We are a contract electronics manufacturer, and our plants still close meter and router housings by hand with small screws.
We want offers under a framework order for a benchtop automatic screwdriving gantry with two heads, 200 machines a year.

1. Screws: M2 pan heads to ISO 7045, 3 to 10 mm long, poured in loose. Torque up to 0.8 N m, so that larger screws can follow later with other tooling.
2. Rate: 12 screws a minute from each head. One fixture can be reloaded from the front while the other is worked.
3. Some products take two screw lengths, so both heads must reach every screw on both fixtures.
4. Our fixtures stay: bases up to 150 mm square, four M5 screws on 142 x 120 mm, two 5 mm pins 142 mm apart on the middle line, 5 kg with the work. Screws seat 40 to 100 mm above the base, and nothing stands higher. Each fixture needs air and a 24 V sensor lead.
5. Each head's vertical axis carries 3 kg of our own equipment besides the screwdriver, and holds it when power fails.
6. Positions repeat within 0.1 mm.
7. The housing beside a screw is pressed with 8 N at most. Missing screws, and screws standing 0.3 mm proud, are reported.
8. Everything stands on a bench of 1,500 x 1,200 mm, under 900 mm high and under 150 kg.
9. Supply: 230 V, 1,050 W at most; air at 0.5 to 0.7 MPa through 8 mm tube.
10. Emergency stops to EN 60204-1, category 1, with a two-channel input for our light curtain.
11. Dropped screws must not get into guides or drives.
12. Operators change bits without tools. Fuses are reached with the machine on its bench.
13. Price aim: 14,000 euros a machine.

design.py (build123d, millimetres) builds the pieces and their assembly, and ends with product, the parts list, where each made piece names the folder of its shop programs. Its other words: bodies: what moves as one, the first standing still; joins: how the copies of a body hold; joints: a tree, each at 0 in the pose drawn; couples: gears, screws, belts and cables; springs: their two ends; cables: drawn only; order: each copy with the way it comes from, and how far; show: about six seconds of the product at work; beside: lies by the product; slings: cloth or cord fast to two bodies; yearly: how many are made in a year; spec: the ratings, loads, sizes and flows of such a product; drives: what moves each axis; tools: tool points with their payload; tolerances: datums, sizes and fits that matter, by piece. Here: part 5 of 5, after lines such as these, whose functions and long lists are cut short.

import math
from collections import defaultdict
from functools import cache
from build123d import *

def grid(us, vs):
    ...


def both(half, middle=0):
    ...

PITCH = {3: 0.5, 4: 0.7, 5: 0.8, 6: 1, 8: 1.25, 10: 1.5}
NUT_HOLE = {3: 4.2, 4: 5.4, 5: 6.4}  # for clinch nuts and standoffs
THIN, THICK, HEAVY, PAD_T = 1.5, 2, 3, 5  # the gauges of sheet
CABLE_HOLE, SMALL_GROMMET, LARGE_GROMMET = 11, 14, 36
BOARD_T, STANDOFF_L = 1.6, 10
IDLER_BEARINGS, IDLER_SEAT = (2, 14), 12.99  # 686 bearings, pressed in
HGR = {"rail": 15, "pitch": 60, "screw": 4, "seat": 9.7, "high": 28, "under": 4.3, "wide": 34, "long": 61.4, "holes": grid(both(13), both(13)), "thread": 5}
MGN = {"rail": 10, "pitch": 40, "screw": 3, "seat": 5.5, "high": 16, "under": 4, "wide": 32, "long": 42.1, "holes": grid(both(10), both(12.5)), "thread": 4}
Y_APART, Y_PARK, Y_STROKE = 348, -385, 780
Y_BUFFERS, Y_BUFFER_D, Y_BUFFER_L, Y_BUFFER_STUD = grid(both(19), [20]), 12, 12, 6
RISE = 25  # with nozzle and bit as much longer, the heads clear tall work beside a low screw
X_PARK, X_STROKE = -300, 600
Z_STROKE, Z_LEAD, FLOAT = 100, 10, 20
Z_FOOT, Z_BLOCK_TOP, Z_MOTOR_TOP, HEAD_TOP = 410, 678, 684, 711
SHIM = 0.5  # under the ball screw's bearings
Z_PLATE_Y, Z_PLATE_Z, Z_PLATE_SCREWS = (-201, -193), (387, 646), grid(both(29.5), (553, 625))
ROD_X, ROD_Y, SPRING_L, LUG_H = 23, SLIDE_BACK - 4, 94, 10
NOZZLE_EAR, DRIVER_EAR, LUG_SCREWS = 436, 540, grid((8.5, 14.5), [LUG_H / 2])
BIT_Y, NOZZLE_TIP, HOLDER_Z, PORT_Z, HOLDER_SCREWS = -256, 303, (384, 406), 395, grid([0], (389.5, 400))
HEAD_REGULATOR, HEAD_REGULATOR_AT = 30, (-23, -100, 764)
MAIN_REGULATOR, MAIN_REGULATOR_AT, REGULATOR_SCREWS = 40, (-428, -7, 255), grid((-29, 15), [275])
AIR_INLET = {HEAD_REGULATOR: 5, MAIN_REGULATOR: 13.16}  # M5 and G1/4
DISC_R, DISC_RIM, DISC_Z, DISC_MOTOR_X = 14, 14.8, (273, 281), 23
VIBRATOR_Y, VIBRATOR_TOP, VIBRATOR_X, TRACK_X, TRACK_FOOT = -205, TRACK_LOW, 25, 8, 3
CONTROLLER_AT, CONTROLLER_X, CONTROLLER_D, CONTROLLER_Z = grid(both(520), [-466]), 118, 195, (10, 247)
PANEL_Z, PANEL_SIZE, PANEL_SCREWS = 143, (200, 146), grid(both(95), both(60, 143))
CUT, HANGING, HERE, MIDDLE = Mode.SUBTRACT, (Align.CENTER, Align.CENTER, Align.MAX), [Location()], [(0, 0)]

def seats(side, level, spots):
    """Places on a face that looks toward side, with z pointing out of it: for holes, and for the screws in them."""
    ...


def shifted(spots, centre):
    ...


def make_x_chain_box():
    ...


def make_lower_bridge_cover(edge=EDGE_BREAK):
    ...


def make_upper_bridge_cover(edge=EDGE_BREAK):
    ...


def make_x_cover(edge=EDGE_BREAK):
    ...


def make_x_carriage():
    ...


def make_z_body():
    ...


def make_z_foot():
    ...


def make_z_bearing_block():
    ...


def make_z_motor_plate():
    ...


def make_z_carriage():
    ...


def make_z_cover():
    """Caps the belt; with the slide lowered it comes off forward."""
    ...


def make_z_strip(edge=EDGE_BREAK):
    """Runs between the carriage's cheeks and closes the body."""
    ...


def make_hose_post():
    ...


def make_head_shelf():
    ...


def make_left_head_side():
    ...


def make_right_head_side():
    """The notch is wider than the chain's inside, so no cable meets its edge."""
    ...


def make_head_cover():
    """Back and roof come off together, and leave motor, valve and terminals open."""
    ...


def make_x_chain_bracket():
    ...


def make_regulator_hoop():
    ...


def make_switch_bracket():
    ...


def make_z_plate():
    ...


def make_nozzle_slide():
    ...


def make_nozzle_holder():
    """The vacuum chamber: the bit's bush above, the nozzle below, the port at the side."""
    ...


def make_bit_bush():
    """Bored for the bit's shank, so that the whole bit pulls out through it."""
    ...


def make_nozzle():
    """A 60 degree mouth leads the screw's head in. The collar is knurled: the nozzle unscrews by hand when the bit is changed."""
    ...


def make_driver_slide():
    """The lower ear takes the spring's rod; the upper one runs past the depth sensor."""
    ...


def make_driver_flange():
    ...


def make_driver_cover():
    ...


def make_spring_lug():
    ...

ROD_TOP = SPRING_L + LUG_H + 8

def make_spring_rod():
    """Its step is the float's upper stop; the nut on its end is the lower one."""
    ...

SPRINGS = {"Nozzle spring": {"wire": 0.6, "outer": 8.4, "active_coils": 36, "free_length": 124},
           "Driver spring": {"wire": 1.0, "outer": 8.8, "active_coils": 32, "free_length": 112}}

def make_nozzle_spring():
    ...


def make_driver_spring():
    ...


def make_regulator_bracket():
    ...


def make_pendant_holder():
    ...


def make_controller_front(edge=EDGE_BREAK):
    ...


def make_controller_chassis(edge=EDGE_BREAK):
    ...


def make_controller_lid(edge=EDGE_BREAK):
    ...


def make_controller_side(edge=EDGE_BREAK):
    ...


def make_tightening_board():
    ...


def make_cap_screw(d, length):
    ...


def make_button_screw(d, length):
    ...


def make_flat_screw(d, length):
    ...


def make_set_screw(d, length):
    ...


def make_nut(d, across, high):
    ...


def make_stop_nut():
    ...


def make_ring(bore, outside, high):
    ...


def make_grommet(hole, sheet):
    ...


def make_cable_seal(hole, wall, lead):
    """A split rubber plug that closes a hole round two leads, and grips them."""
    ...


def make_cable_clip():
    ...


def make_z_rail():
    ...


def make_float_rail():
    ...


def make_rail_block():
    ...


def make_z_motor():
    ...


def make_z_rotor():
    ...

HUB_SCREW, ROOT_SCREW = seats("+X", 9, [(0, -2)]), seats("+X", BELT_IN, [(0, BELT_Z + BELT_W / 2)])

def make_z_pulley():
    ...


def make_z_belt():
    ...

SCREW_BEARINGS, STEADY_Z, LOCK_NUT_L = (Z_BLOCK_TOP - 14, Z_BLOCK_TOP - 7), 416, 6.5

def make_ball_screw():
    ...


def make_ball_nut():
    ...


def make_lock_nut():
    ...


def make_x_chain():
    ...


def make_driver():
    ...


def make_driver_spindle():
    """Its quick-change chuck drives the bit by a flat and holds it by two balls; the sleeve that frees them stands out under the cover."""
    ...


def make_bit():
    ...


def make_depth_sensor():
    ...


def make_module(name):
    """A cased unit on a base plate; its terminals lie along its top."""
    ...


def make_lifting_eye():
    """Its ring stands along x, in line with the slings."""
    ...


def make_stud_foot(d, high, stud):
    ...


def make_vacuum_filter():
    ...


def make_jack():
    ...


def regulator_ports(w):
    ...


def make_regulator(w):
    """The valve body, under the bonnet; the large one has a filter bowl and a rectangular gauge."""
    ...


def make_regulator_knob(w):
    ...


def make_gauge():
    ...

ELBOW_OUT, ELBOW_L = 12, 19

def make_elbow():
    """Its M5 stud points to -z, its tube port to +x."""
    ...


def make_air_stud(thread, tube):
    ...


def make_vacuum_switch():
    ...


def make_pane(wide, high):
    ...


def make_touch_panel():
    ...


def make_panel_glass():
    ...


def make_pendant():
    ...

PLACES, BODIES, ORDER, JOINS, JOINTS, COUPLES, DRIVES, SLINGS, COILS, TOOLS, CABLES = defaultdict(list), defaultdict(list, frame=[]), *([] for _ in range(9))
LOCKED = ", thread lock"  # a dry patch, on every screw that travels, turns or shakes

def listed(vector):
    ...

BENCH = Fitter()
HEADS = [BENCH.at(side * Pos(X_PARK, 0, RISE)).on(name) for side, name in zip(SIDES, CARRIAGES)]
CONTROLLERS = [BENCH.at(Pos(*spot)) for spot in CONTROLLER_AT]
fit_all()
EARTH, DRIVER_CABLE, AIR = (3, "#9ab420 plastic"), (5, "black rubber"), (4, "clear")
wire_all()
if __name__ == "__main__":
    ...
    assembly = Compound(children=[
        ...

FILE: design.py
        *[place * make_rail_block() for place in PLACES["Rail block"]],  # Rail block
        *[place * make_x_carriage() for place in PLACES["X carriage"]],  # X carriage
        *[place * make_lower_bridge_cover() for place in PLACES["Lower bridge cover"]],  # Lower bridge cover
        *[place * make_upper_bridge_cover() for place in PLACES["Upper bridge cover"]],  # Upper bridge cover
        *[place * make_x_cover() for place in PLACES["X cover"]],  # X cover
        *[place * make_x_chain_box() for place in PLACES["X chain box"]],  # X chain box
        *[place * make_z_body() for place in PLACES["Z body"]],  # Z body
        *[place * make_z_rail() for place in PLACES["Z rail"]],  # Z rail
        *[place * make_z_carriage() for place in PLACES["Z carriage"]],  # Z carriage
        *[place * make_ball_screw() for place in PLACES["Ball screw"]],  # Ball screw
        *[place * make_ball_nut() for place in PLACES["Ball nut"]],  # Ball nut
        *[place * make_z_foot() for place in PLACES["Z foot"]],  # Z foot
        *[place * make_ring(10.7, 16, 5) for place in PLACES["Steady outer ring"]],  # Steady outer ring
        *[place * make_ring(8, 10.6, 5) for place in PLACES["Steady inner ring"]],  # Steady inner ring
        *[place * make_z_bearing_block() for place in PLACES["Z bearing block"]],  # Z bearing block
        *[place * make_ring(18, 21.9, SHIM) for place in PLACES["Bearing shim"]],  # Bearing shim
        *[place * make_ring(12.6, 22, 7) for place in PLACES["Thrust outer ring"]],  # Thrust outer ring
        *[place * make_ring(8, 12.5, 7) for place in PLACES["Thrust inner ring"]],  # Thrust inner ring
        *[place * make_lock_nut() for place in PLACES["Bearing lock nut"]],  # Bearing lock nut
        *[place * make_head_shelf() for place in PLACES["Head shelf"]],  # Head shelf
        *[place * make_cable_clip() for place in PLACES["Cable clip"]],  # Cable clip
        *[place * make_module("Vacuum valve") for place in PLACES["Vacuum valve"]],  # Vacuum valve
        *[place * make_module("Head terminals") for place in PLACES["Head terminals"]],  # Head terminals
        *[place * make_z_motor_plate() for place in PLACES["Z motor plate"]],  # Z motor plate
        *[place * make_z_motor() for place in PLACES["Z motor"]],  # Z motor
        *[place * make_z_rotor() for place in PLACES["Z rotor"]],  # Z rotor
        *[place * make_z_pulley() for place in PLACES["Z pulley"]],  # Z pulley
        *[place * make_z_belt() for place in PLACES["Z belt"]],  # Z belt
        *[place * make_z_strip() for place in PLACES["Z strip"]],  # Z strip
        *[place * make_z_cover() for place in PLACES["Z cover"]],  # Z cover
        *[place * make_left_head_side() for place in PLACES["Left head side"]],  # Left head side
        *[place * make_right_head_side() for place in PLACES["Right head side"]],  # Right head side
        *[place * make_head_cover() for place in PLACES["Head cover"]],  # Head cover
        *[place * make_grommet(SMALL_GROMMET, THIN) for place in PLACES["Head grommet"]],  # Head grommet
        *[place * make_regulator_hoop() for place in PLACES["Regulator hoop"]],  # Regulator hoop
        *[place * make_regulator(HEAD_REGULATOR) for place in PLACES["Head regulator"]],  # Head regulator
        *[place * make_regulator_knob(HEAD_REGULATOR) for place in PLACES["Head regulator knob"]],  # Head regulator knob
        *[place * make_ring(27, 36, 5) for place in PLACES["Head regulator nut"]],  # Head regulator nut
        *[place * make_elbow() for place in PLACES["Regulator elbow"]],  # Regulator elbow
        *[place * make_air_stud(AIR_INLET[HEAD_REGULATOR], 4) for place in PLACES["Head regulator inlet"]],  # Head regulator inlet
        *[place * make_gauge() for place in PLACES["Gauge"]],  # Gauge
        *[place * make_hose_post() for place in PLACES["Hose post"]],  # Hose post
        *[place * make_switch_bracket() for place in PLACES["Switch bracket"]],  # Switch bracket
        *[place * make_vacuum_switch() for place in PLACES["Vacuum switch"]],  # Vacuum switch
        *[place * make_pane(28, 23) for place in PLACES["Vacuum display"]],  # Vacuum display
        *[place * make_vacuum_filter() for place in PLACES["Vacuum filter"]],  # Vacuum filter
        *[place * make_x_chain_bracket() for place in PLACES["X chain bracket"]],  # X chain bracket
        *[place * make_x_chain() for place in PLACES["X chain"]],  # X chain
        *[place * make_z_plate() for place in PLACES["Z plate"]],  # Z plate
        *[place * make_cable_seal(CABLE_HOLE, Z_PLATE_Y[1] - Z_PLATE_Y[0], 4) for place in PLACES["Slide seal"]],  # Slide seal
        *[place * make_cable_seal(CABLE_HOLE, Z_PLATE_Y[1] - Z_PLATE_Y[0], DRIVER_CABLE[0]) for place in PLACES["Driver cable seal"]],  # Driver cable seal
        *[place * make_float_rail() for place in PLACES["Float rail"]],  # Float rail
        *[place * make_depth_sensor() for place in PLACES["Depth sensor"]],  # Depth sensor
        *[place * make_nozzle_holder() for place in PLACES["Nozzle holder"]],  # Nozzle holder
        *[place * make_bit_bush() for place in PLACES["Bit bush"]],  # Bit bush
        *[place * make_nozzle() for place in PLACES["Nozzle"]],  # Nozzle
        *[place * make_elbow() for place in PLACES["Nozzle elbow"]],  # Nozzle elbow
        *[place * make_nozzle_slide() for place in PLACES["Nozzle slide"]],  # Nozzle slide
        *[place * make_spring_rod() for place in PLACES["Spring rod"]],  # Spring rod
        *[place * make_nozzle_spring() for place in PLACES["Nozzle spring"]],  # Nozzle spring
        *[place * make_spring_lug() for place in PLACES["Spring lug"]],  # Spring lug
        *[place * make_stop_nut() for place in PLACES["Stop nut"]],  # Stop nut
        *[place * make_driver_flange() for place in PLACES["Driver flange"]],  # Driver flange
        *[place * make_driver_slide() for place in PLACES["Driver slide"]],  # Driver slide
        *[place * make_driver_spring() for place in PLACES["Driver spring"]],  # Driver spring
        *[place * make_driver() for place in PLACES["Driver"]],  # Driver
        *[place * make_driver_spindle() for place in PLACES["Driver spindle"]],  # Driver spindle
        *[place * make_bit() for place in PLACES["Bit"]],  # Bit
        *[place * make_driver_cover() for place in PLACES["Driver cover"]],  # Driver cover
        *[place * make_regulator_bracket() for place in PLACES["Regulator bracket"]],  # Regulator bracket
        *[place * make_regulator(MAIN_REGULATOR) for place in PLACES["Main regulator"]],  # Main regulator
        *[place * make_regulator_knob(MAIN_REGULATOR) for place in PLACES["Main regulator knob"]],  # Main regulator knob
        *[place * make_ring(36, 47, 9) for place in PLACES["Main regulator nut"]],  # Main regulator nut
        *[place * make_air_stud(AIR_INLET[MAIN_REGULATOR], 8) for place in PLACES["Main regulator inlet"]],  # Main regulator inlet
        *[place * make_pendant_holder() for place in PLACES["Pendant holder"]],  # Pendant holder
        *[place * make_pendant() for place in PLACES["Pendant"]],  # Pendant
        *[place * make_lifting_eye() for place in PLACES["Lifting eye"]],  # Lifting eye
        *[place * make_controller_chassis() for place in PLACES["Controller chassis"]],  # Controller chassis
        *[place * make_stud_foot(18, CONTROLLER_Z[0], 3) for place in PLACES["Controller foot"]],  # Controller foot
        *[place * make_module("Servo supply") for place in PLACES["Servo supply"]],  # Servo supply
        *[place * make_module("Servo drive") for place in PLACES["Servo drive"]],  # Servo drive
        *[place * make_tightening_board() for place in PLACES["Tightening board"]],  # Tightening board
        *[place * make_controller_side() for place in PLACES["Controller side"]],  # Controller side
        *[place * make_controller_front() for place in PLACES["Controller front"]],  # Controller front
        *[place * make_touch_panel() for place in PLACES["Touch panel"]],  # Touch panel
        *[place * make_panel_glass() for place in PLACES["Panel glass"]],  # Panel glass
        *[place * make_pane(148, 79) for place in PLACES["Panel screen"]],  # Panel screen
        *[place * make_jack() for place in PLACES["Earth jack"]],  # Earth jack
        *[place * make_nut(8, 13, 4) for place in PLACES["Jack nut"]],  # Jack nut
        *[place * make_controller_lid() for place in PLACES["Controller lid"]],  # Controller lid
        *[place * make_button_screw(3, 6) for place in PLACES["Button screw M3x6"]],  # Button screw M3x6
        *[place * make_button_screw(3, 6) for place in PLACES["Button screw M3x6, thread lock"]],  # Button screw M3x6, thread lock
        *[place * make_button_screw(3, 8) for place in PLACES["Button screw M3x8"]],  # Button screw M3x8
        *[place * make_button_screw(3, 8) for place in PLACES["Button screw M3x8, thread lock"]],  # Button screw M3x8, thread lock
        *[place * make_button_screw(3, 10) for place in PLACES["Button screw M3x10"]],  # Button screw M3x10
        *[place * make_button_screw(3, 10) for place in PLACES["Button screw M3x10, thread lock"]],  # Button screw M3x10, thread lock
        *[place * make_button_screw(3, 16) for place in PLACES["Button screw M3x16, thread lock"]],  # Button screw M3x16, thread lock
        *[place * make_button_screw(4, 8) for place in PLACES["Button screw M4x8"]],  # Button screw M4x8
        *[place * make_button_screw(4, 8) for place in PLACES["Button screw M4x8, thread lock"]],  # Button screw M4x8, thread lock
        *[place * make_button_screw(4, 10) for place in PLACES["Button screw M4x10, thread lock"]],  # Button screw M4x10, thread lock
        *[place * make_button_screw(4, 12) for place in PLACES["Button screw M4x12, thread lock"]],  # Button screw M4x12, thread lock
        *[place * make_button_screw(5, 16) for place in PLACES["Button screw M5x16, thread lock"]],  # Button screw M5x16, thread lock
        *[place * make_cap_screw(3, 8) for place in PLACES["Cap screw M3x8, thread lock"]],  # Cap screw M3x8, thread lock
        *[place * make_cap_screw(3, 10) for place in PLACES["Cap screw M3x10, thread lock"]],  # Cap screw M3x10, thread lock
        *[place * make_cap_screw(3, 12) for place in PLACES["Cap screw M3x12"]],  # Cap screw M3x12
        *[place * make_cap_screw(3, 12) for place in PLACES["Cap screw M3x12, thread lock"]],  # Cap screw M3x12, thread lock
        *[place * make_cap_screw(3, 16) for place in PLACES["Cap screw M3x16"]],  # Cap screw M3x16
        *[place * make_cap_screw(3, 16) for place in PLACES["Cap screw M3x16, thread lock"]],  # Cap screw M3x16, thread lock
        *[place * make_cap_screw(4, 8) for place in PLACES["Cap screw M4x8, thread lock"]],  # Cap screw M4x8, thread lock
        *[place * make_cap_screw(4, 10) for place in PLACES["Cap screw M4x10, thread lock"]],  # Cap screw M4x10, thread lock
        *[place * make_cap_screw(4, 12) for place in PLACES["Cap screw M4x12, thread lock"]],  # Cap screw M4x12, thread lock
        *[place * make_cap_screw(4, 16) for place in PLACES["Cap screw M4x16"]],  # Cap screw M4x16
        *[place * make_cap_screw(4, 16) for place in PLACES["Cap screw M4x16, thread lock"]],  # Cap screw M4x16, thread lock
        *[place * make_cap_screw(4, 35) for place in PLACES["Cap screw M4x35"]],  # Cap screw M4x35
        *[place * make_cap_screw(4, 35) for place in PLACES["Cap screw M4x35, thread lock"]],  # Cap screw M4x35, thread lock
        *[place * make_cap_screw(5, 25) for place in PLACES["Cap screw M5x25"]],  # Cap screw M5x25
        *[place * make_cap_screw(8, 30) for place in PLACES["Cap screw M8x30"]],  # Cap screw M8x30
        *[place * make_cap_screw(8, 35) for place in PLACES["Cap screw M8x35"]],  # Cap screw M8x35
        *[place * make_flat_screw(3, 12) for place in PLACES["Flat screw M3x12, thread lock"]],  # Flat screw M3x12, thread lock
        *[place * make_flat_screw(3, 16) for place in PLACES["Flat screw M3x16, thread lock"]],  # Flat screw M3x16, thread lock
        *[place * make_flat_screw(4, 16) for place in PLACES["Flat screw M4x16"]],  # Flat screw M4x16
        *[place * make_flat_screw(4, 16) for place in PLACES["Flat screw M4x16, thread lock"]],  # Flat screw M4x16, thread lock
        *[place * make_flat_screw(5, 16) for place in PLACES["Flat screw M5x16"]],  # Flat screw M5x16
        *[place * make_set_screw(3, 4) for place in PLACES["Set screw M3x4, thread lock"]],  # Set screw M3x4, thread lock
        *[place * make_set_screw(3, 12) for place in PLACES["Set screw M3x12, thread lock"]],  # Set screw M3x12, thread lock
        *[place * make_set_screw(4, 5) for place in PLACES["Set screw M4x5, thread lock"]],  # Set screw M4x5, thread lock
        *[place * make_set_screw(4, 8) for place in PLACES["Set screw M4x8, thread lock"]],  # Set screw M4x8, thread lock
    ])


# ---------------------------------------------------------------- product

def made(material, finish, *names):
    return {name: {"folder": name.lower().replace(" ", "_"), "material": material, "finish": finish} for name in names}


def bought(what, finish, material, grams=None, threads=(), **more):
    return {"bought": what, "finish": finish, "material": material, **({"grams": grams} if grams else {}), **({"threads": list(threads)} if threads else {}), **more}


def threaded(places, d, depth, male=False, pitch=None):
    return [{"male": male, "d": d, "pitch": pitch or PITCH[d], "from": listed(place.position), "to": listed((place * Pos(0, 0, -depth)).position)} for place in places]


def standard_screws():
    norms = {"Cap": "ISO4762", "Button": "ISO7380", "Flat": "ISO10642", "Set": "ISO4026"}
    return {name: {"bought": f"{norms[name.split()[0]]} {name.removesuffix(LOCKED).split()[-1]}"} for name in PLACES if name.split()[0] in norms and " screw M" in name}


STEEL, PLATE, PROFILE = "steel DC01", "aluminium 6061-T6", "aluminium 6063-T6"
WHITE, DARK, CLEAR_ANODISED, DARK_ANODISED, BLACK = "#f3f3f3 paint", "#3d3d3f paint", "aluminium", "#404042 anodised aluminium", "#1c1c1c plastic"
NECK = threaded(HERE, 16, 10, True, 1)
STEPPER = "NEMA 23 closed-loop stepper motor 2 N m, 48 V 4 A, 8 mm shaft, with 1000-line encoder"
BRAKED = "NEMA 23 closed-loop stepper motor 1.2 N m, 48 V 3 A, with 1000-line encoder and 24 V spring brake 1 N m"
BALL_SCREW, DRIVER = "ball screw SFU1210, 12 mm, lead 10, with nut", "servo screwdriver 100 W, 48 V, 40 mm frame, encoder, 3:1 planetary head, 1.5 N m, quick-change chuck"
TOUCH_PANEL, STOP, VACUUM = "7 inch touch panel, 24 V 5 W, RS-485", "emergency stop button 16 mm, two NC contacts", "digital vacuum switch 24 V"
SMALL_REGULATOR, LARGE_REGULATOR = "air regulator with M5 ports, 0.05 to 0.7 MPa", "air filter regulator with gauge, G1/4 inlet and M5 outlet, 0.05 to 0.85 MPa"
KEYPAD, ELBOW = "feeder control module 24 V with counter and keypad", "push-in elbow M5 for 4 mm tube"
DRUM_MOTOR, DISC_MOTOR = "gear motor 37 mm, 24 V 3 W, 20 rpm, with suppressor", "geared stepper motor 28 mm, 24 V 1 W, with index sensor"
MODULE_DATA = {"Stepper drive": ("closed-loop stepper drive 24 to 70 V, 5 A, with enable input, alarm contact and 24 V 0.5 A brake output", BLACK, 280), "Motor supply": ("power supply 230 V to 48 V, 600 W", "aluminium", 1100),
               "Logic supply": ("power supply 230 V to 24 V, 150 W", "aluminium", 480), "Mains filter": ("mains filter 250 V 10 A", "steel", 150),
               "Safety relay": ("safety relay 24 V, two channels, manual reset, two contacts at once and two after 0.3 s", "yellow plastic", 300), "Contactor": ("contactor 250 V 12 A, 24 V coil, mirror contact", "grey plastic", 230),
               "Terminal block": ("terminal block 12 ways, 25 A", "grey plastic", 70), "Air manifold": ("push-in manifold 4 mm, one inlet and four outlets", "blue plastic", 20),
               "DC fuses": ("fuse terminals 24 V, six ways, fuses T1 A", "grey plastic", 60), "Braking clamp": ("braking clamp for a 48 V rail, 54 V, with 10 ohm 50 W resistor", "aluminium", 150),
               "Servo supply": ("power supply 230 V to 48 V and 24 V, 150 W", "aluminium", 350), "Servo drive": ("servo drive 48 V 5 A, torque mode", BLACK, 280),
               "Vacuum valve": ("solenoid valve 24 V 1 W with vacuum ejector", "grey plastic", 60), "Head terminals": ("terminal block 24 ways, 6 A", "green plastic", 25)}

PIECES = {
    **made(STEEL, WHITE, "Front panel", "Console", "Left console end", "Right console end", "Left head side", "Right head side", "Head cover", "Z cover", "Z strip", "Driver cover", "Regulator hoop", "Switch bracket",
           "Controller chassis", "Controller front", "Controller lid", "Controller side"),
    **made(STEEL, DARK, "Base pan", "Base stiffener", "Hatch", "Rear panel", "Duct cover", "Upper bridge cover", "Lower bridge cover", "X chain box", "Y chain box",
           "Y chain bracket", "Y strip", "Pendant holder", "Regulator bracket", "Presenter side", "Presenter lid", "Hopper", "Drum guard", "Wire chase", "Head shelf"),
    **made(STEEL, "zinc steel", "X chain bracket", "Nest plate"),
    **made("mild steel S235", DARK, "Foot pad"),
    **made("galvanised steel DX51D", "zinc steel", "Electrics tray"),
    **made(PLATE, DARK_ANODISED, "Deck", "Left upright", "Right upright", "Riser", "Track cover"),
    **made(PLATE, CLEAR_ANODISED, "X belt jaw", "Y belt jaw", "Saddle", "Table", "Y end block", "Y motor block", "X end block", "X motor plate", "X carriage", "Z foot", "Z bearing block",
           "Z motor plate", "Z carriage", "Z plate", "Hose post", "Nozzle slide", "Nozzle holder", "Driver slide", "Driver flange", "Spring lug", "Cradle",
           "Presenter floor", "Presenter rear", "Presenter face", "Presenter front", "Presenter nose", "Track", "Escapement disc"),
    **made(PROFILE, CLEAR_ANODISED, "X cover", "Z body"),

    **made(PROFILE, "#242426 anodised aluminium", "Beam"),
    **made(PLATE, "#59595a anodised aluminium", "Y cover"),
    **made("stainless steel 303", "stainless steel", "Spring rod", "Nozzle"),
    **made("alloy steel 42CrMo4", "blackened steel", "Idler axle"),
    **made("spring steel", "steel", *SPRINGS),
    **made("phosphor bronze", "bronze", "Bit bush"),
    **made("acetal (POM)", "white plastic", "Scoop drum"),
    **made("PA12", "#3d3d3f plastic", "Chute"),
    **made("FR4", "green", "Motion board", "Tightening board"),
    **standard_screws(),
    **{name: bought(what, finish, "plastic", grams) for name, (what, finish, grams) in MODULE_DATA.items()},
    "Earth bar": bought("earth terminal bar, ten ways", "brass", "brass", 70),
    "Earth lug": bought("ring terminal M4 for the earth wire", "tin", "copper"), "Earth lock washer": bought("serrated lock washer DIN 6798 A 4.3", "zinc steel", "spring steel"),
    "Panel lock washer": bought("serrated lock washer DIN 6798 A 3.2", "zinc steel", "spring steel"), "Jack lock washer": bought("serrated lock washer DIN 6798 A 8.4", "zinc steel", "spring steel"),
    "Deck seal": bought("split sealing grommet for a 14 mm hole and two leads", "black rubber", "rubber"), "Slide seal": bought("split sealing grommet for an 11 mm hole and two leads", "black rubber", "rubber"),
    "Driver cable seal": bought("split sealing grommet for an 11 mm hole, a 5 mm cable and a lead", "black rubber", "rubber"),
    "Cable clip": bought("self-adhesive cable clip", BLACK, "PA6"), "Glide": bought("self-adhesive nylon glide pad 16 x 10 x 1", "white plastic", "PA6"),
    "Console grommet": bought("grommet for a 36 mm hole", "black rubber", "rubber"), "Head grommet": bought("grommet for a 14 mm hole", "#d8d8d8 rubber", "rubber"),
    "Presenter grommet": bought("grommet for a 16 mm hole in a 6 mm wall", "black rubber", "rubber"),
    "Earth screw": {"bought": "ISO7380 M4x6"}, **{f"Clinch nut M{d}": {"bought": f"CLINCH M{d}"} for d in NUT_HOLE}, "Standoff": {"bought": f"STANDOFF M3x{STANDOFF_L}"},
    "Foot lock nut": {"bought": "ISO4035 M10"}, "Jack nut": {"bought": "ISO4035 M8"}, "Stop nut": {"bought": "ISO10511 M4"},
    "Nut M4": {"bought": "ISO4032 M4"},
    "Dowel": {"bought": "ISO2338 6x20"}, "Small dowel": {"bought": "ISO2338 4x12"}, "Clip": {"bought": "DIN6799 5"}, "Rocker switch": {"bought": "SWITCH rocker"},
    "Diamond pin": bought("diamond locating pin 6 x 20, hardened", "steel", "bearing steel 100Cr6"),
    "Small diamond pin": bought("diamond locating pin 4 x 12, hardened", "steel", "bearing steel 100Cr6"),
    "Bearing shim": bought("shim ring 18 x 22, picked from 0.3 to 0.7 at assembly", "steel", "spring steel"),
    "Idler inner ring": {"bought": "BEARING 686"}, "Idler outer ring": {"bought": "BEARING 686"},
    "Steady inner ring": {"bought": "BEARING 688"}, "Steady outer ring": {"bought": "BEARING 688"},
    "Thrust inner ring": bought("angular contact bearing 708, 8 x 22 x 7", "steel", "bearing steel 100Cr6"),
    "Thrust outer ring": bought("angular contact bearing 708, 8 x 22 x 7", "steel", "bearing steel 100Cr6"),
    "Bearing lock nut": bought("self-locking bearing nut M8 x 1", "blackened steel", "steel", threads=threaded([Pos(0, 0, LOCK_NUT_L)], 8, LOCK_NUT_L, pitch=1)),
    "Weld nut": bought("weld nut DIN 929 M10", DARK, "mild steel S235", threads=threaded([Pos(0, 0, 8)], 10, 8)),
    "Panel nut": bought("panel nut M16 x 1", "nickel", "brass", threads=threaded([Pos(0, 0, 3)], 16, 3, pitch=1)),
    "Levelling foot": bought("levelling foot 60 mm, M10, rubber pad", BLACK, "PA6", 110, threaded([Pos(0, 0, 58)], 10, 27, True)),
    "Controller foot": bought("rubber foot 18 x 10 with M3 stud", "black rubber", "rubber", threads=threaded([Pos(0, 0, 5)], 3, 5, True)),
    "Presenter foot": bought("rubber foot 16 x 12 with M4 stud", "black rubber", "rubber", threads=threaded([Pos(0, 0, 5)], 4, 5, True)),
    "Buffer": bought("urethane buffer 10 x 4 with M4 stud", BLACK, "plastic", threads=threaded(HERE, 4, 4, True)),
    "X buffer": bought("urethane buffer 16 x 17, 95 Shore A, with M4 stud", BLACK, "plastic", threads=threaded(HERE, 4, 8, True)),
    "Y buffer": bought("urethane buffer 12 x 12, 90 Shore A, with M4 stud", BLACK, "plastic", threads=threaded(HERE, 4, Y_BUFFER_STUD, True)),
    "X rail": bought("profile rail HGR15, 690 long", "steel", "steel"), "Z rail": bought("profile rail HGR15, 236 long", "steel", "steel"),
    "Y rail": bought("profile rail MGN15, 880 long", "steel", "steel"), "Float rail": bought("profile rail MGN15, 250 long", "steel", "steel"),
    "Rail block": bought("profile rail block HGH15CA", "steel", "steel", 180, threaded(seats("+Z", HGR["high"], HGR["holes"]), 4, HGR["thread"])),
    "Miniature block": bought("profile rail block MGN15C", "steel", "steel", 59, threaded(seats("+Z", MGN["high"], MGN["holes"]), 3, MGN["thread"])),
    "Axis motor": bought(STEPPER, "#262626 paint", "steel", 1000), "Axis rotor": bought(STEPPER, "steel", "steel", 250),
    "Z motor": bought(BRAKED, "#262626 paint", "steel", 1050), "Z rotor": bought(BRAKED, "steel", "steel", 160),
    "Axis pulley": bought("toothed pulley HTD 3M, 20 teeth, 15 wide, bore 8, without hub", "aluminium", PLATE, threads=threaded(ROOT_SCREW, 3, 5.2)),
    "Idler": bought("toothed idler pulley HTD 3M, 20 teeth, 15 wide, for two 686 bearings", "aluminium", PLATE),
    "Z pulley": bought("toothed pulley HTD 3M, 20 teeth, 9 wide, bore 6.35", "aluminium", PLATE, threads=threaded(HUB_SCREW, 4, 5.8)),
    "X belt": bought("toothed belt HTD 3M, 3 mm pitch, 15 wide, steel cords, 1392 long", "black rubber", "rubber"),
    "Y belt": bought("toothed belt HTD 3M, 3 mm pitch, 15 wide, steel cords, 1749 long", "black rubber", "rubber"),
    "Z belt": bought("toothed belt HTD 261-3M, 3 mm pitch, 9 wide", "black rubber", "rubber"),
    "Belt plate": bought("toothed clamping plate for HTD 3M, 15 wide", "aluminium", PLATE),
    "Ball screw": bought(BALL_SCREW, "steel", "steel", threads=threaded([Pos(0, 0, Z_BLOCK_TOP + 7)], 8, 8, True, 1)), "Ball nut": bought(BALL_SCREW, "steel", "steel"),
    "Home switch": bought("inductive home switch 24 V, side sensing", "#d8a020 plastic", "plastic"),
    "X chain": bought("drag chain 23 x 40, R56, with end links and strain relief", "#202020 plastic", "PA6", flexible=True),
    "Y chain": bought("drag chain 16 x 26, R32, with end links and strain relief", "#202020 plastic", "PA6", flexible=True),
    "Chain nut": {"bought": "ISO4032 M3"}, "Idler spacer": bought("spacer sleeve 6 x 8 x 7", "steel", "steel"),
    "Fixture socket": bought("combined socket for a 24 V sensor lead and a 4 mm tube, with self-sealing air coupling", BLACK, "plastic"),
    "Driver": bought(DRIVER, "#303030 paint", "steel", 620), "Driver spindle": bought(DRIVER, "steel", "steel", 45),
    "Bit": bought("screwdriver bit PH0, 4 mm half-moon shank with ball groove, 230 long, hardened", "steel", "tool steel O1"),
    "Depth sensor": bought("inductive travel sensor 24 V, 20 mm range", BLACK, "plastic"),
    "Start button": bought("stainless push button 16 mm, 24 V", "stainless steel", "stainless steel 304", 20, NECK),
    "Reset button": bought("push button 16 mm, 24 V, one NO contact", "blue plastic", "plastic", 15, NECK),
    "Stop button": bought(STOP, BLACK, "plastic", threads=NECK), "Stop cap": bought(STOP, "#e0142a plastic", "plastic"),
    "Signal socket": bought("locking socket GX16", "nickel", "brass", 12, NECK),
    **{name + " socket": bought(f"locking socket 16 mm with its keyed plug and cord grip, {poles}", "nickel", "brass", 35, NECK)
       for name, poles in (("Pendant", "4 poles, 24 V"), ("Link", "6 poles, 24 V"), ("Tool", "10 poles, 60 V 5 A"))},
    "Mains socket": bought("mains outlet 16 mm, shrouded female contacts, 2 poles and leading earth, 250 V 7 A, with its male cord plug and cord grip", "nickel", "brass", 35, NECK),
    "Controller inlet": bought("mains inlet 16 mm, recessed male pins, 2 poles and leading earth, 250 V 7 A, with its female cord plug and cord grip", "nickel", "brass", 35, NECK),
    "Guard socket": bought("locking socket 16 mm with its keyed plug and cord grip, 4 poles, 24 V, plug left open for the light curtain", "nickel", "brass", 35, NECK),
    "Air bulkhead": bought("push-in bulkhead union M16 for 4 mm tube", "nickel", "brass", 35, NECK), "Buzzer": bought("panel buzzer 16 mm, 24 V", "#701018 plastic", "plastic", threads=NECK),
    "Jack": bought("panel socket M8, 24 V", BLACK, "plastic", threads=threaded(HERE, 8, 9, True)),
    "Earth jack": bought("earthing socket 4 mm, M8", "nickel", "brass", threads=threaded(HERE, 8, 9, True)),
    "Mains inlet": bought("IEC C14 inlet 250 V 10 A with fuse holder, fuse T6.3 A", BLACK, "plastic", 40),
    "Fan": bought("fan 80 x 25, 24 V 2 W", BLACK, "plastic", 80),
    "Head regulator": bought(SMALL_REGULATOR, "#8c8c84 paint", "zinc", 110, threaded(regulator_ports(HEAD_REGULATOR)["elbow"] + regulator_ports(HEAD_REGULATOR)["inlet"], 5, 5)
                             + threaded(regulator_ports(HEAD_REGULATOR)["gauge"], 10, 6, pitch=1)),
    "Head regulator knob": bought(SMALL_REGULATOR, BLACK, "plastic", 25, threaded([Pos(0, 0, 10)], 27, 10, True, 1.5)),
    "Head regulator nut": bought("panel ring nut M27 x 1.5", BLACK, "plastic", threads=threaded([Pos(0, 0, 5)], 27, 5, pitch=1.5)),
    "Main regulator": bought(LARGE_REGULATOR, "#b4b29c paint", "zinc", 240, threaded(regulator_ports(MAIN_REGULATOR)["elbow"], 5, 5)
                             + threaded(regulator_ports(MAIN_REGULATOR)["inlet"], AIR_INLET[MAIN_REGULATOR], 10.7, pitch=1.337)),
    "Head regulator inlet": bought("push-in stud M5 for 4 mm tube", "nickel", "brass", threads=threaded(HERE, 5, 3.5, True)),
    "Main regulator inlet": bought("push-in stud G1/4 for 8 mm tube", "nickel", "brass", threads=threaded(HERE, AIR_INLET[MAIN_REGULATOR], 9.2, True, 1.337)),
    "Main regulator knob": bought(LARGE_REGULATOR, BLACK, "plastic", 50, threaded([Pos(0, 0, 14)], 36, 14, True, 1.5)),
    "Main regulator nut": bought("panel ring nut M36 x 1.5", BLACK, "plastic", threads=threaded([Pos(0, 0, 9)], 36, 9, pitch=1.5)),
    "Gauge": bought("pressure gauge 30 mm, 0 to 1 MPa", BLACK, "plastic", 25, threaded(HERE, 10, 5, True, 1)),
    "Regulator elbow": bought(ELBOW + ", blue", "#1f6fb8 plastic", "plastic", threads=threaded(HERE, 5, 3.5, True)),
    "Nozzle elbow": bought(ELBOW, "white plastic", "plastic", threads=threaded(HERE, 5, 3.5, True)),
    "Vacuum switch": bought(VACUUM, "#cfcfcf plastic", "plastic", 45, threaded(seats("-Z", 0, grid([0], both(10))), 3, 6)), "Vacuum display": bought(VACUUM, "#20200c plastic", "plastic"),
    "Vacuum filter": bought("vacuum filter for 4 mm tube, with a port for the switch", "#c8c8c8 plastic", "plastic", threads=NECK),
    "Touch panel": bought(TOUCH_PANEL, "#c9c9c9 plastic", "plastic", 600, threaded(seats("-Z", 0, shifted(PANEL_SCREWS, (0, -PANEL_Z))), 3, 7)),
    "Panel glass": bought(TOUCH_PANEL, "#585858 plastic", "plastic"), "Panel screen": bought(TOUCH_PANEL, "#b4b6bc plastic", "plastic"),
    "Pendant": bought("teach pendant 24 V, RS-485", "#9c9c9c plastic", "plastic", 450),
    "Lifting eye": bought("lifting eye bolt DIN 580 M8", "zinc steel", "steel", threads=threaded(HERE, 8, 13, True)),
    "Keypad": bought(KEYPAD, "#34427c plastic", "plastic"), "Counter window": bought(KEYPAD, "#4a4642 plastic", "plastic"),
    "Brush": bought("nylon wedge brush on a screw flange", "#d8d0b0 plastic", "PA6"),
    "Screw eye": bought("through-beam photo sensor 24 V", "#2a3a9c plastic", "plastic"),
    "Vibrator": bought("linear feeder vibrator, solenoid 24 V 2 W", "steel", "steel", 160, threaded(seats("+Z", VIBRATOR_TOP, grid(both(TRACK_X), [0])), 3, 8)),
    "Drum motor": bought(DRUM_MOTOR, "steel", "steel", 140), "Drum shaft": bought(DRUM_MOTOR, "steel", "steel"),
    "Disc motor": bought(DISC_MOTOR, "steel", "steel", 35), "Disc shaft": bought(DISC_MOTOR, "steel", "steel"),
}
PIECES["Y motor plate"] = dict(PIECES["X motor plate"])
PIECES["Nozzle"]["threads"] = threaded([Pos(0, 0, 6)], 8, 4, True)
PIECES["Nozzle holder"]["threads"] = threaded(seats("-Z", HOLDER_Z[0], [(0, BIT_Y)]), 8, 7)
PIECES["Spring rod"]["threads"] = threaded([Pos(0, 0, -1.6)], 4, 5.4, True) + threaded([Pos(0, 0, ROD_TOP)], 4, 10, True)
PIECES["Nozzle slide"]["threads"] = threaded(seats("+Z", NOZZLE_EAR, [(ROD_X, ROD_Y)]), 4, 9)
PIECES["Driver slide"]["threads"] = threaded(seats("+Z", DRIVER_EAR, [(-ROD_X, ROD_Y)]), 4, 10)


def cycle():
    """Each head picks a screw at its presenter and drives it over a table."""
    pick, work, near, far = NOZZLE_TIP + RISE - DISC_Z[1] - 2, Z_STROKE - 5, BIT_Y - Y_PARK, -BIT_Y - Y_PARK
    over_table = -X_PARK - Y_APART / 2

    def heads(joint, value):
        return {f"{joint} 1": value, f"{joint} 2": value}

    moves = [({**heads("x", -X_PARK), "table 1": near, "table 2": far, **heads("drum", 120), **heads("disc", 90)}, 1.3), (heads("z", pick), 0.4), (heads("z", 0), 0.4),
             ({**heads("x", over_table), **heads("drum", 200), **heads("disc", 180)}, 0.7), (heads("z", work - 10), 0.5),
             ({**heads("z", work), **heads("spindle", 1800)}, 0.7), (heads("z", 0), 0.5), ({**heads("x", 0), **heads("table", 0), **heads("drum", 360)}, 1.5)]
    return [{"move": move, "seconds": seconds} for move, seconds in moves]


product = {
    "name": "Dual-head back-to-back screwdriving gantry robot", "yearly": 200,
    "pieces": PIECES, "bodies": dict(BODIES), "joins": JOINS, "joints": JOINTS, "couples": COUPLES, "drives": DRIVES, "tools": TOOLS,
    "slings": SLINGS, "springs": COILS, "cables": CABLES, "order": ORDER, "show": cycle(),
    "tolerances": {"Idler axle": {"features": [{"at": [3.01, 0, -4], "size": "js6"}, {"at": [3, 0, IDLER_BEARINGS[0] + 2], "size": "h6"}]}},
    "beside": ["Controller chassis-1", "Controller chassis-2"],  # each stands free on its own feet, tied to the base by three cables
    "spec": {"grams": 120000, "volts": 230, "watts": 1050,
             # The nozzle's passage is under 0.6 bar of vacuum, not of pressure
             "flows": [{"of": "air", "bar": 0.6, "in": head.point(1.75, BIT_Y, NOZZLE_TIP + 1), "out": head.point(-9 - ELBOW_OUT, BIT_Y, PORT_Z + ELBOW_L - 2)} for head in HEADS]},
}
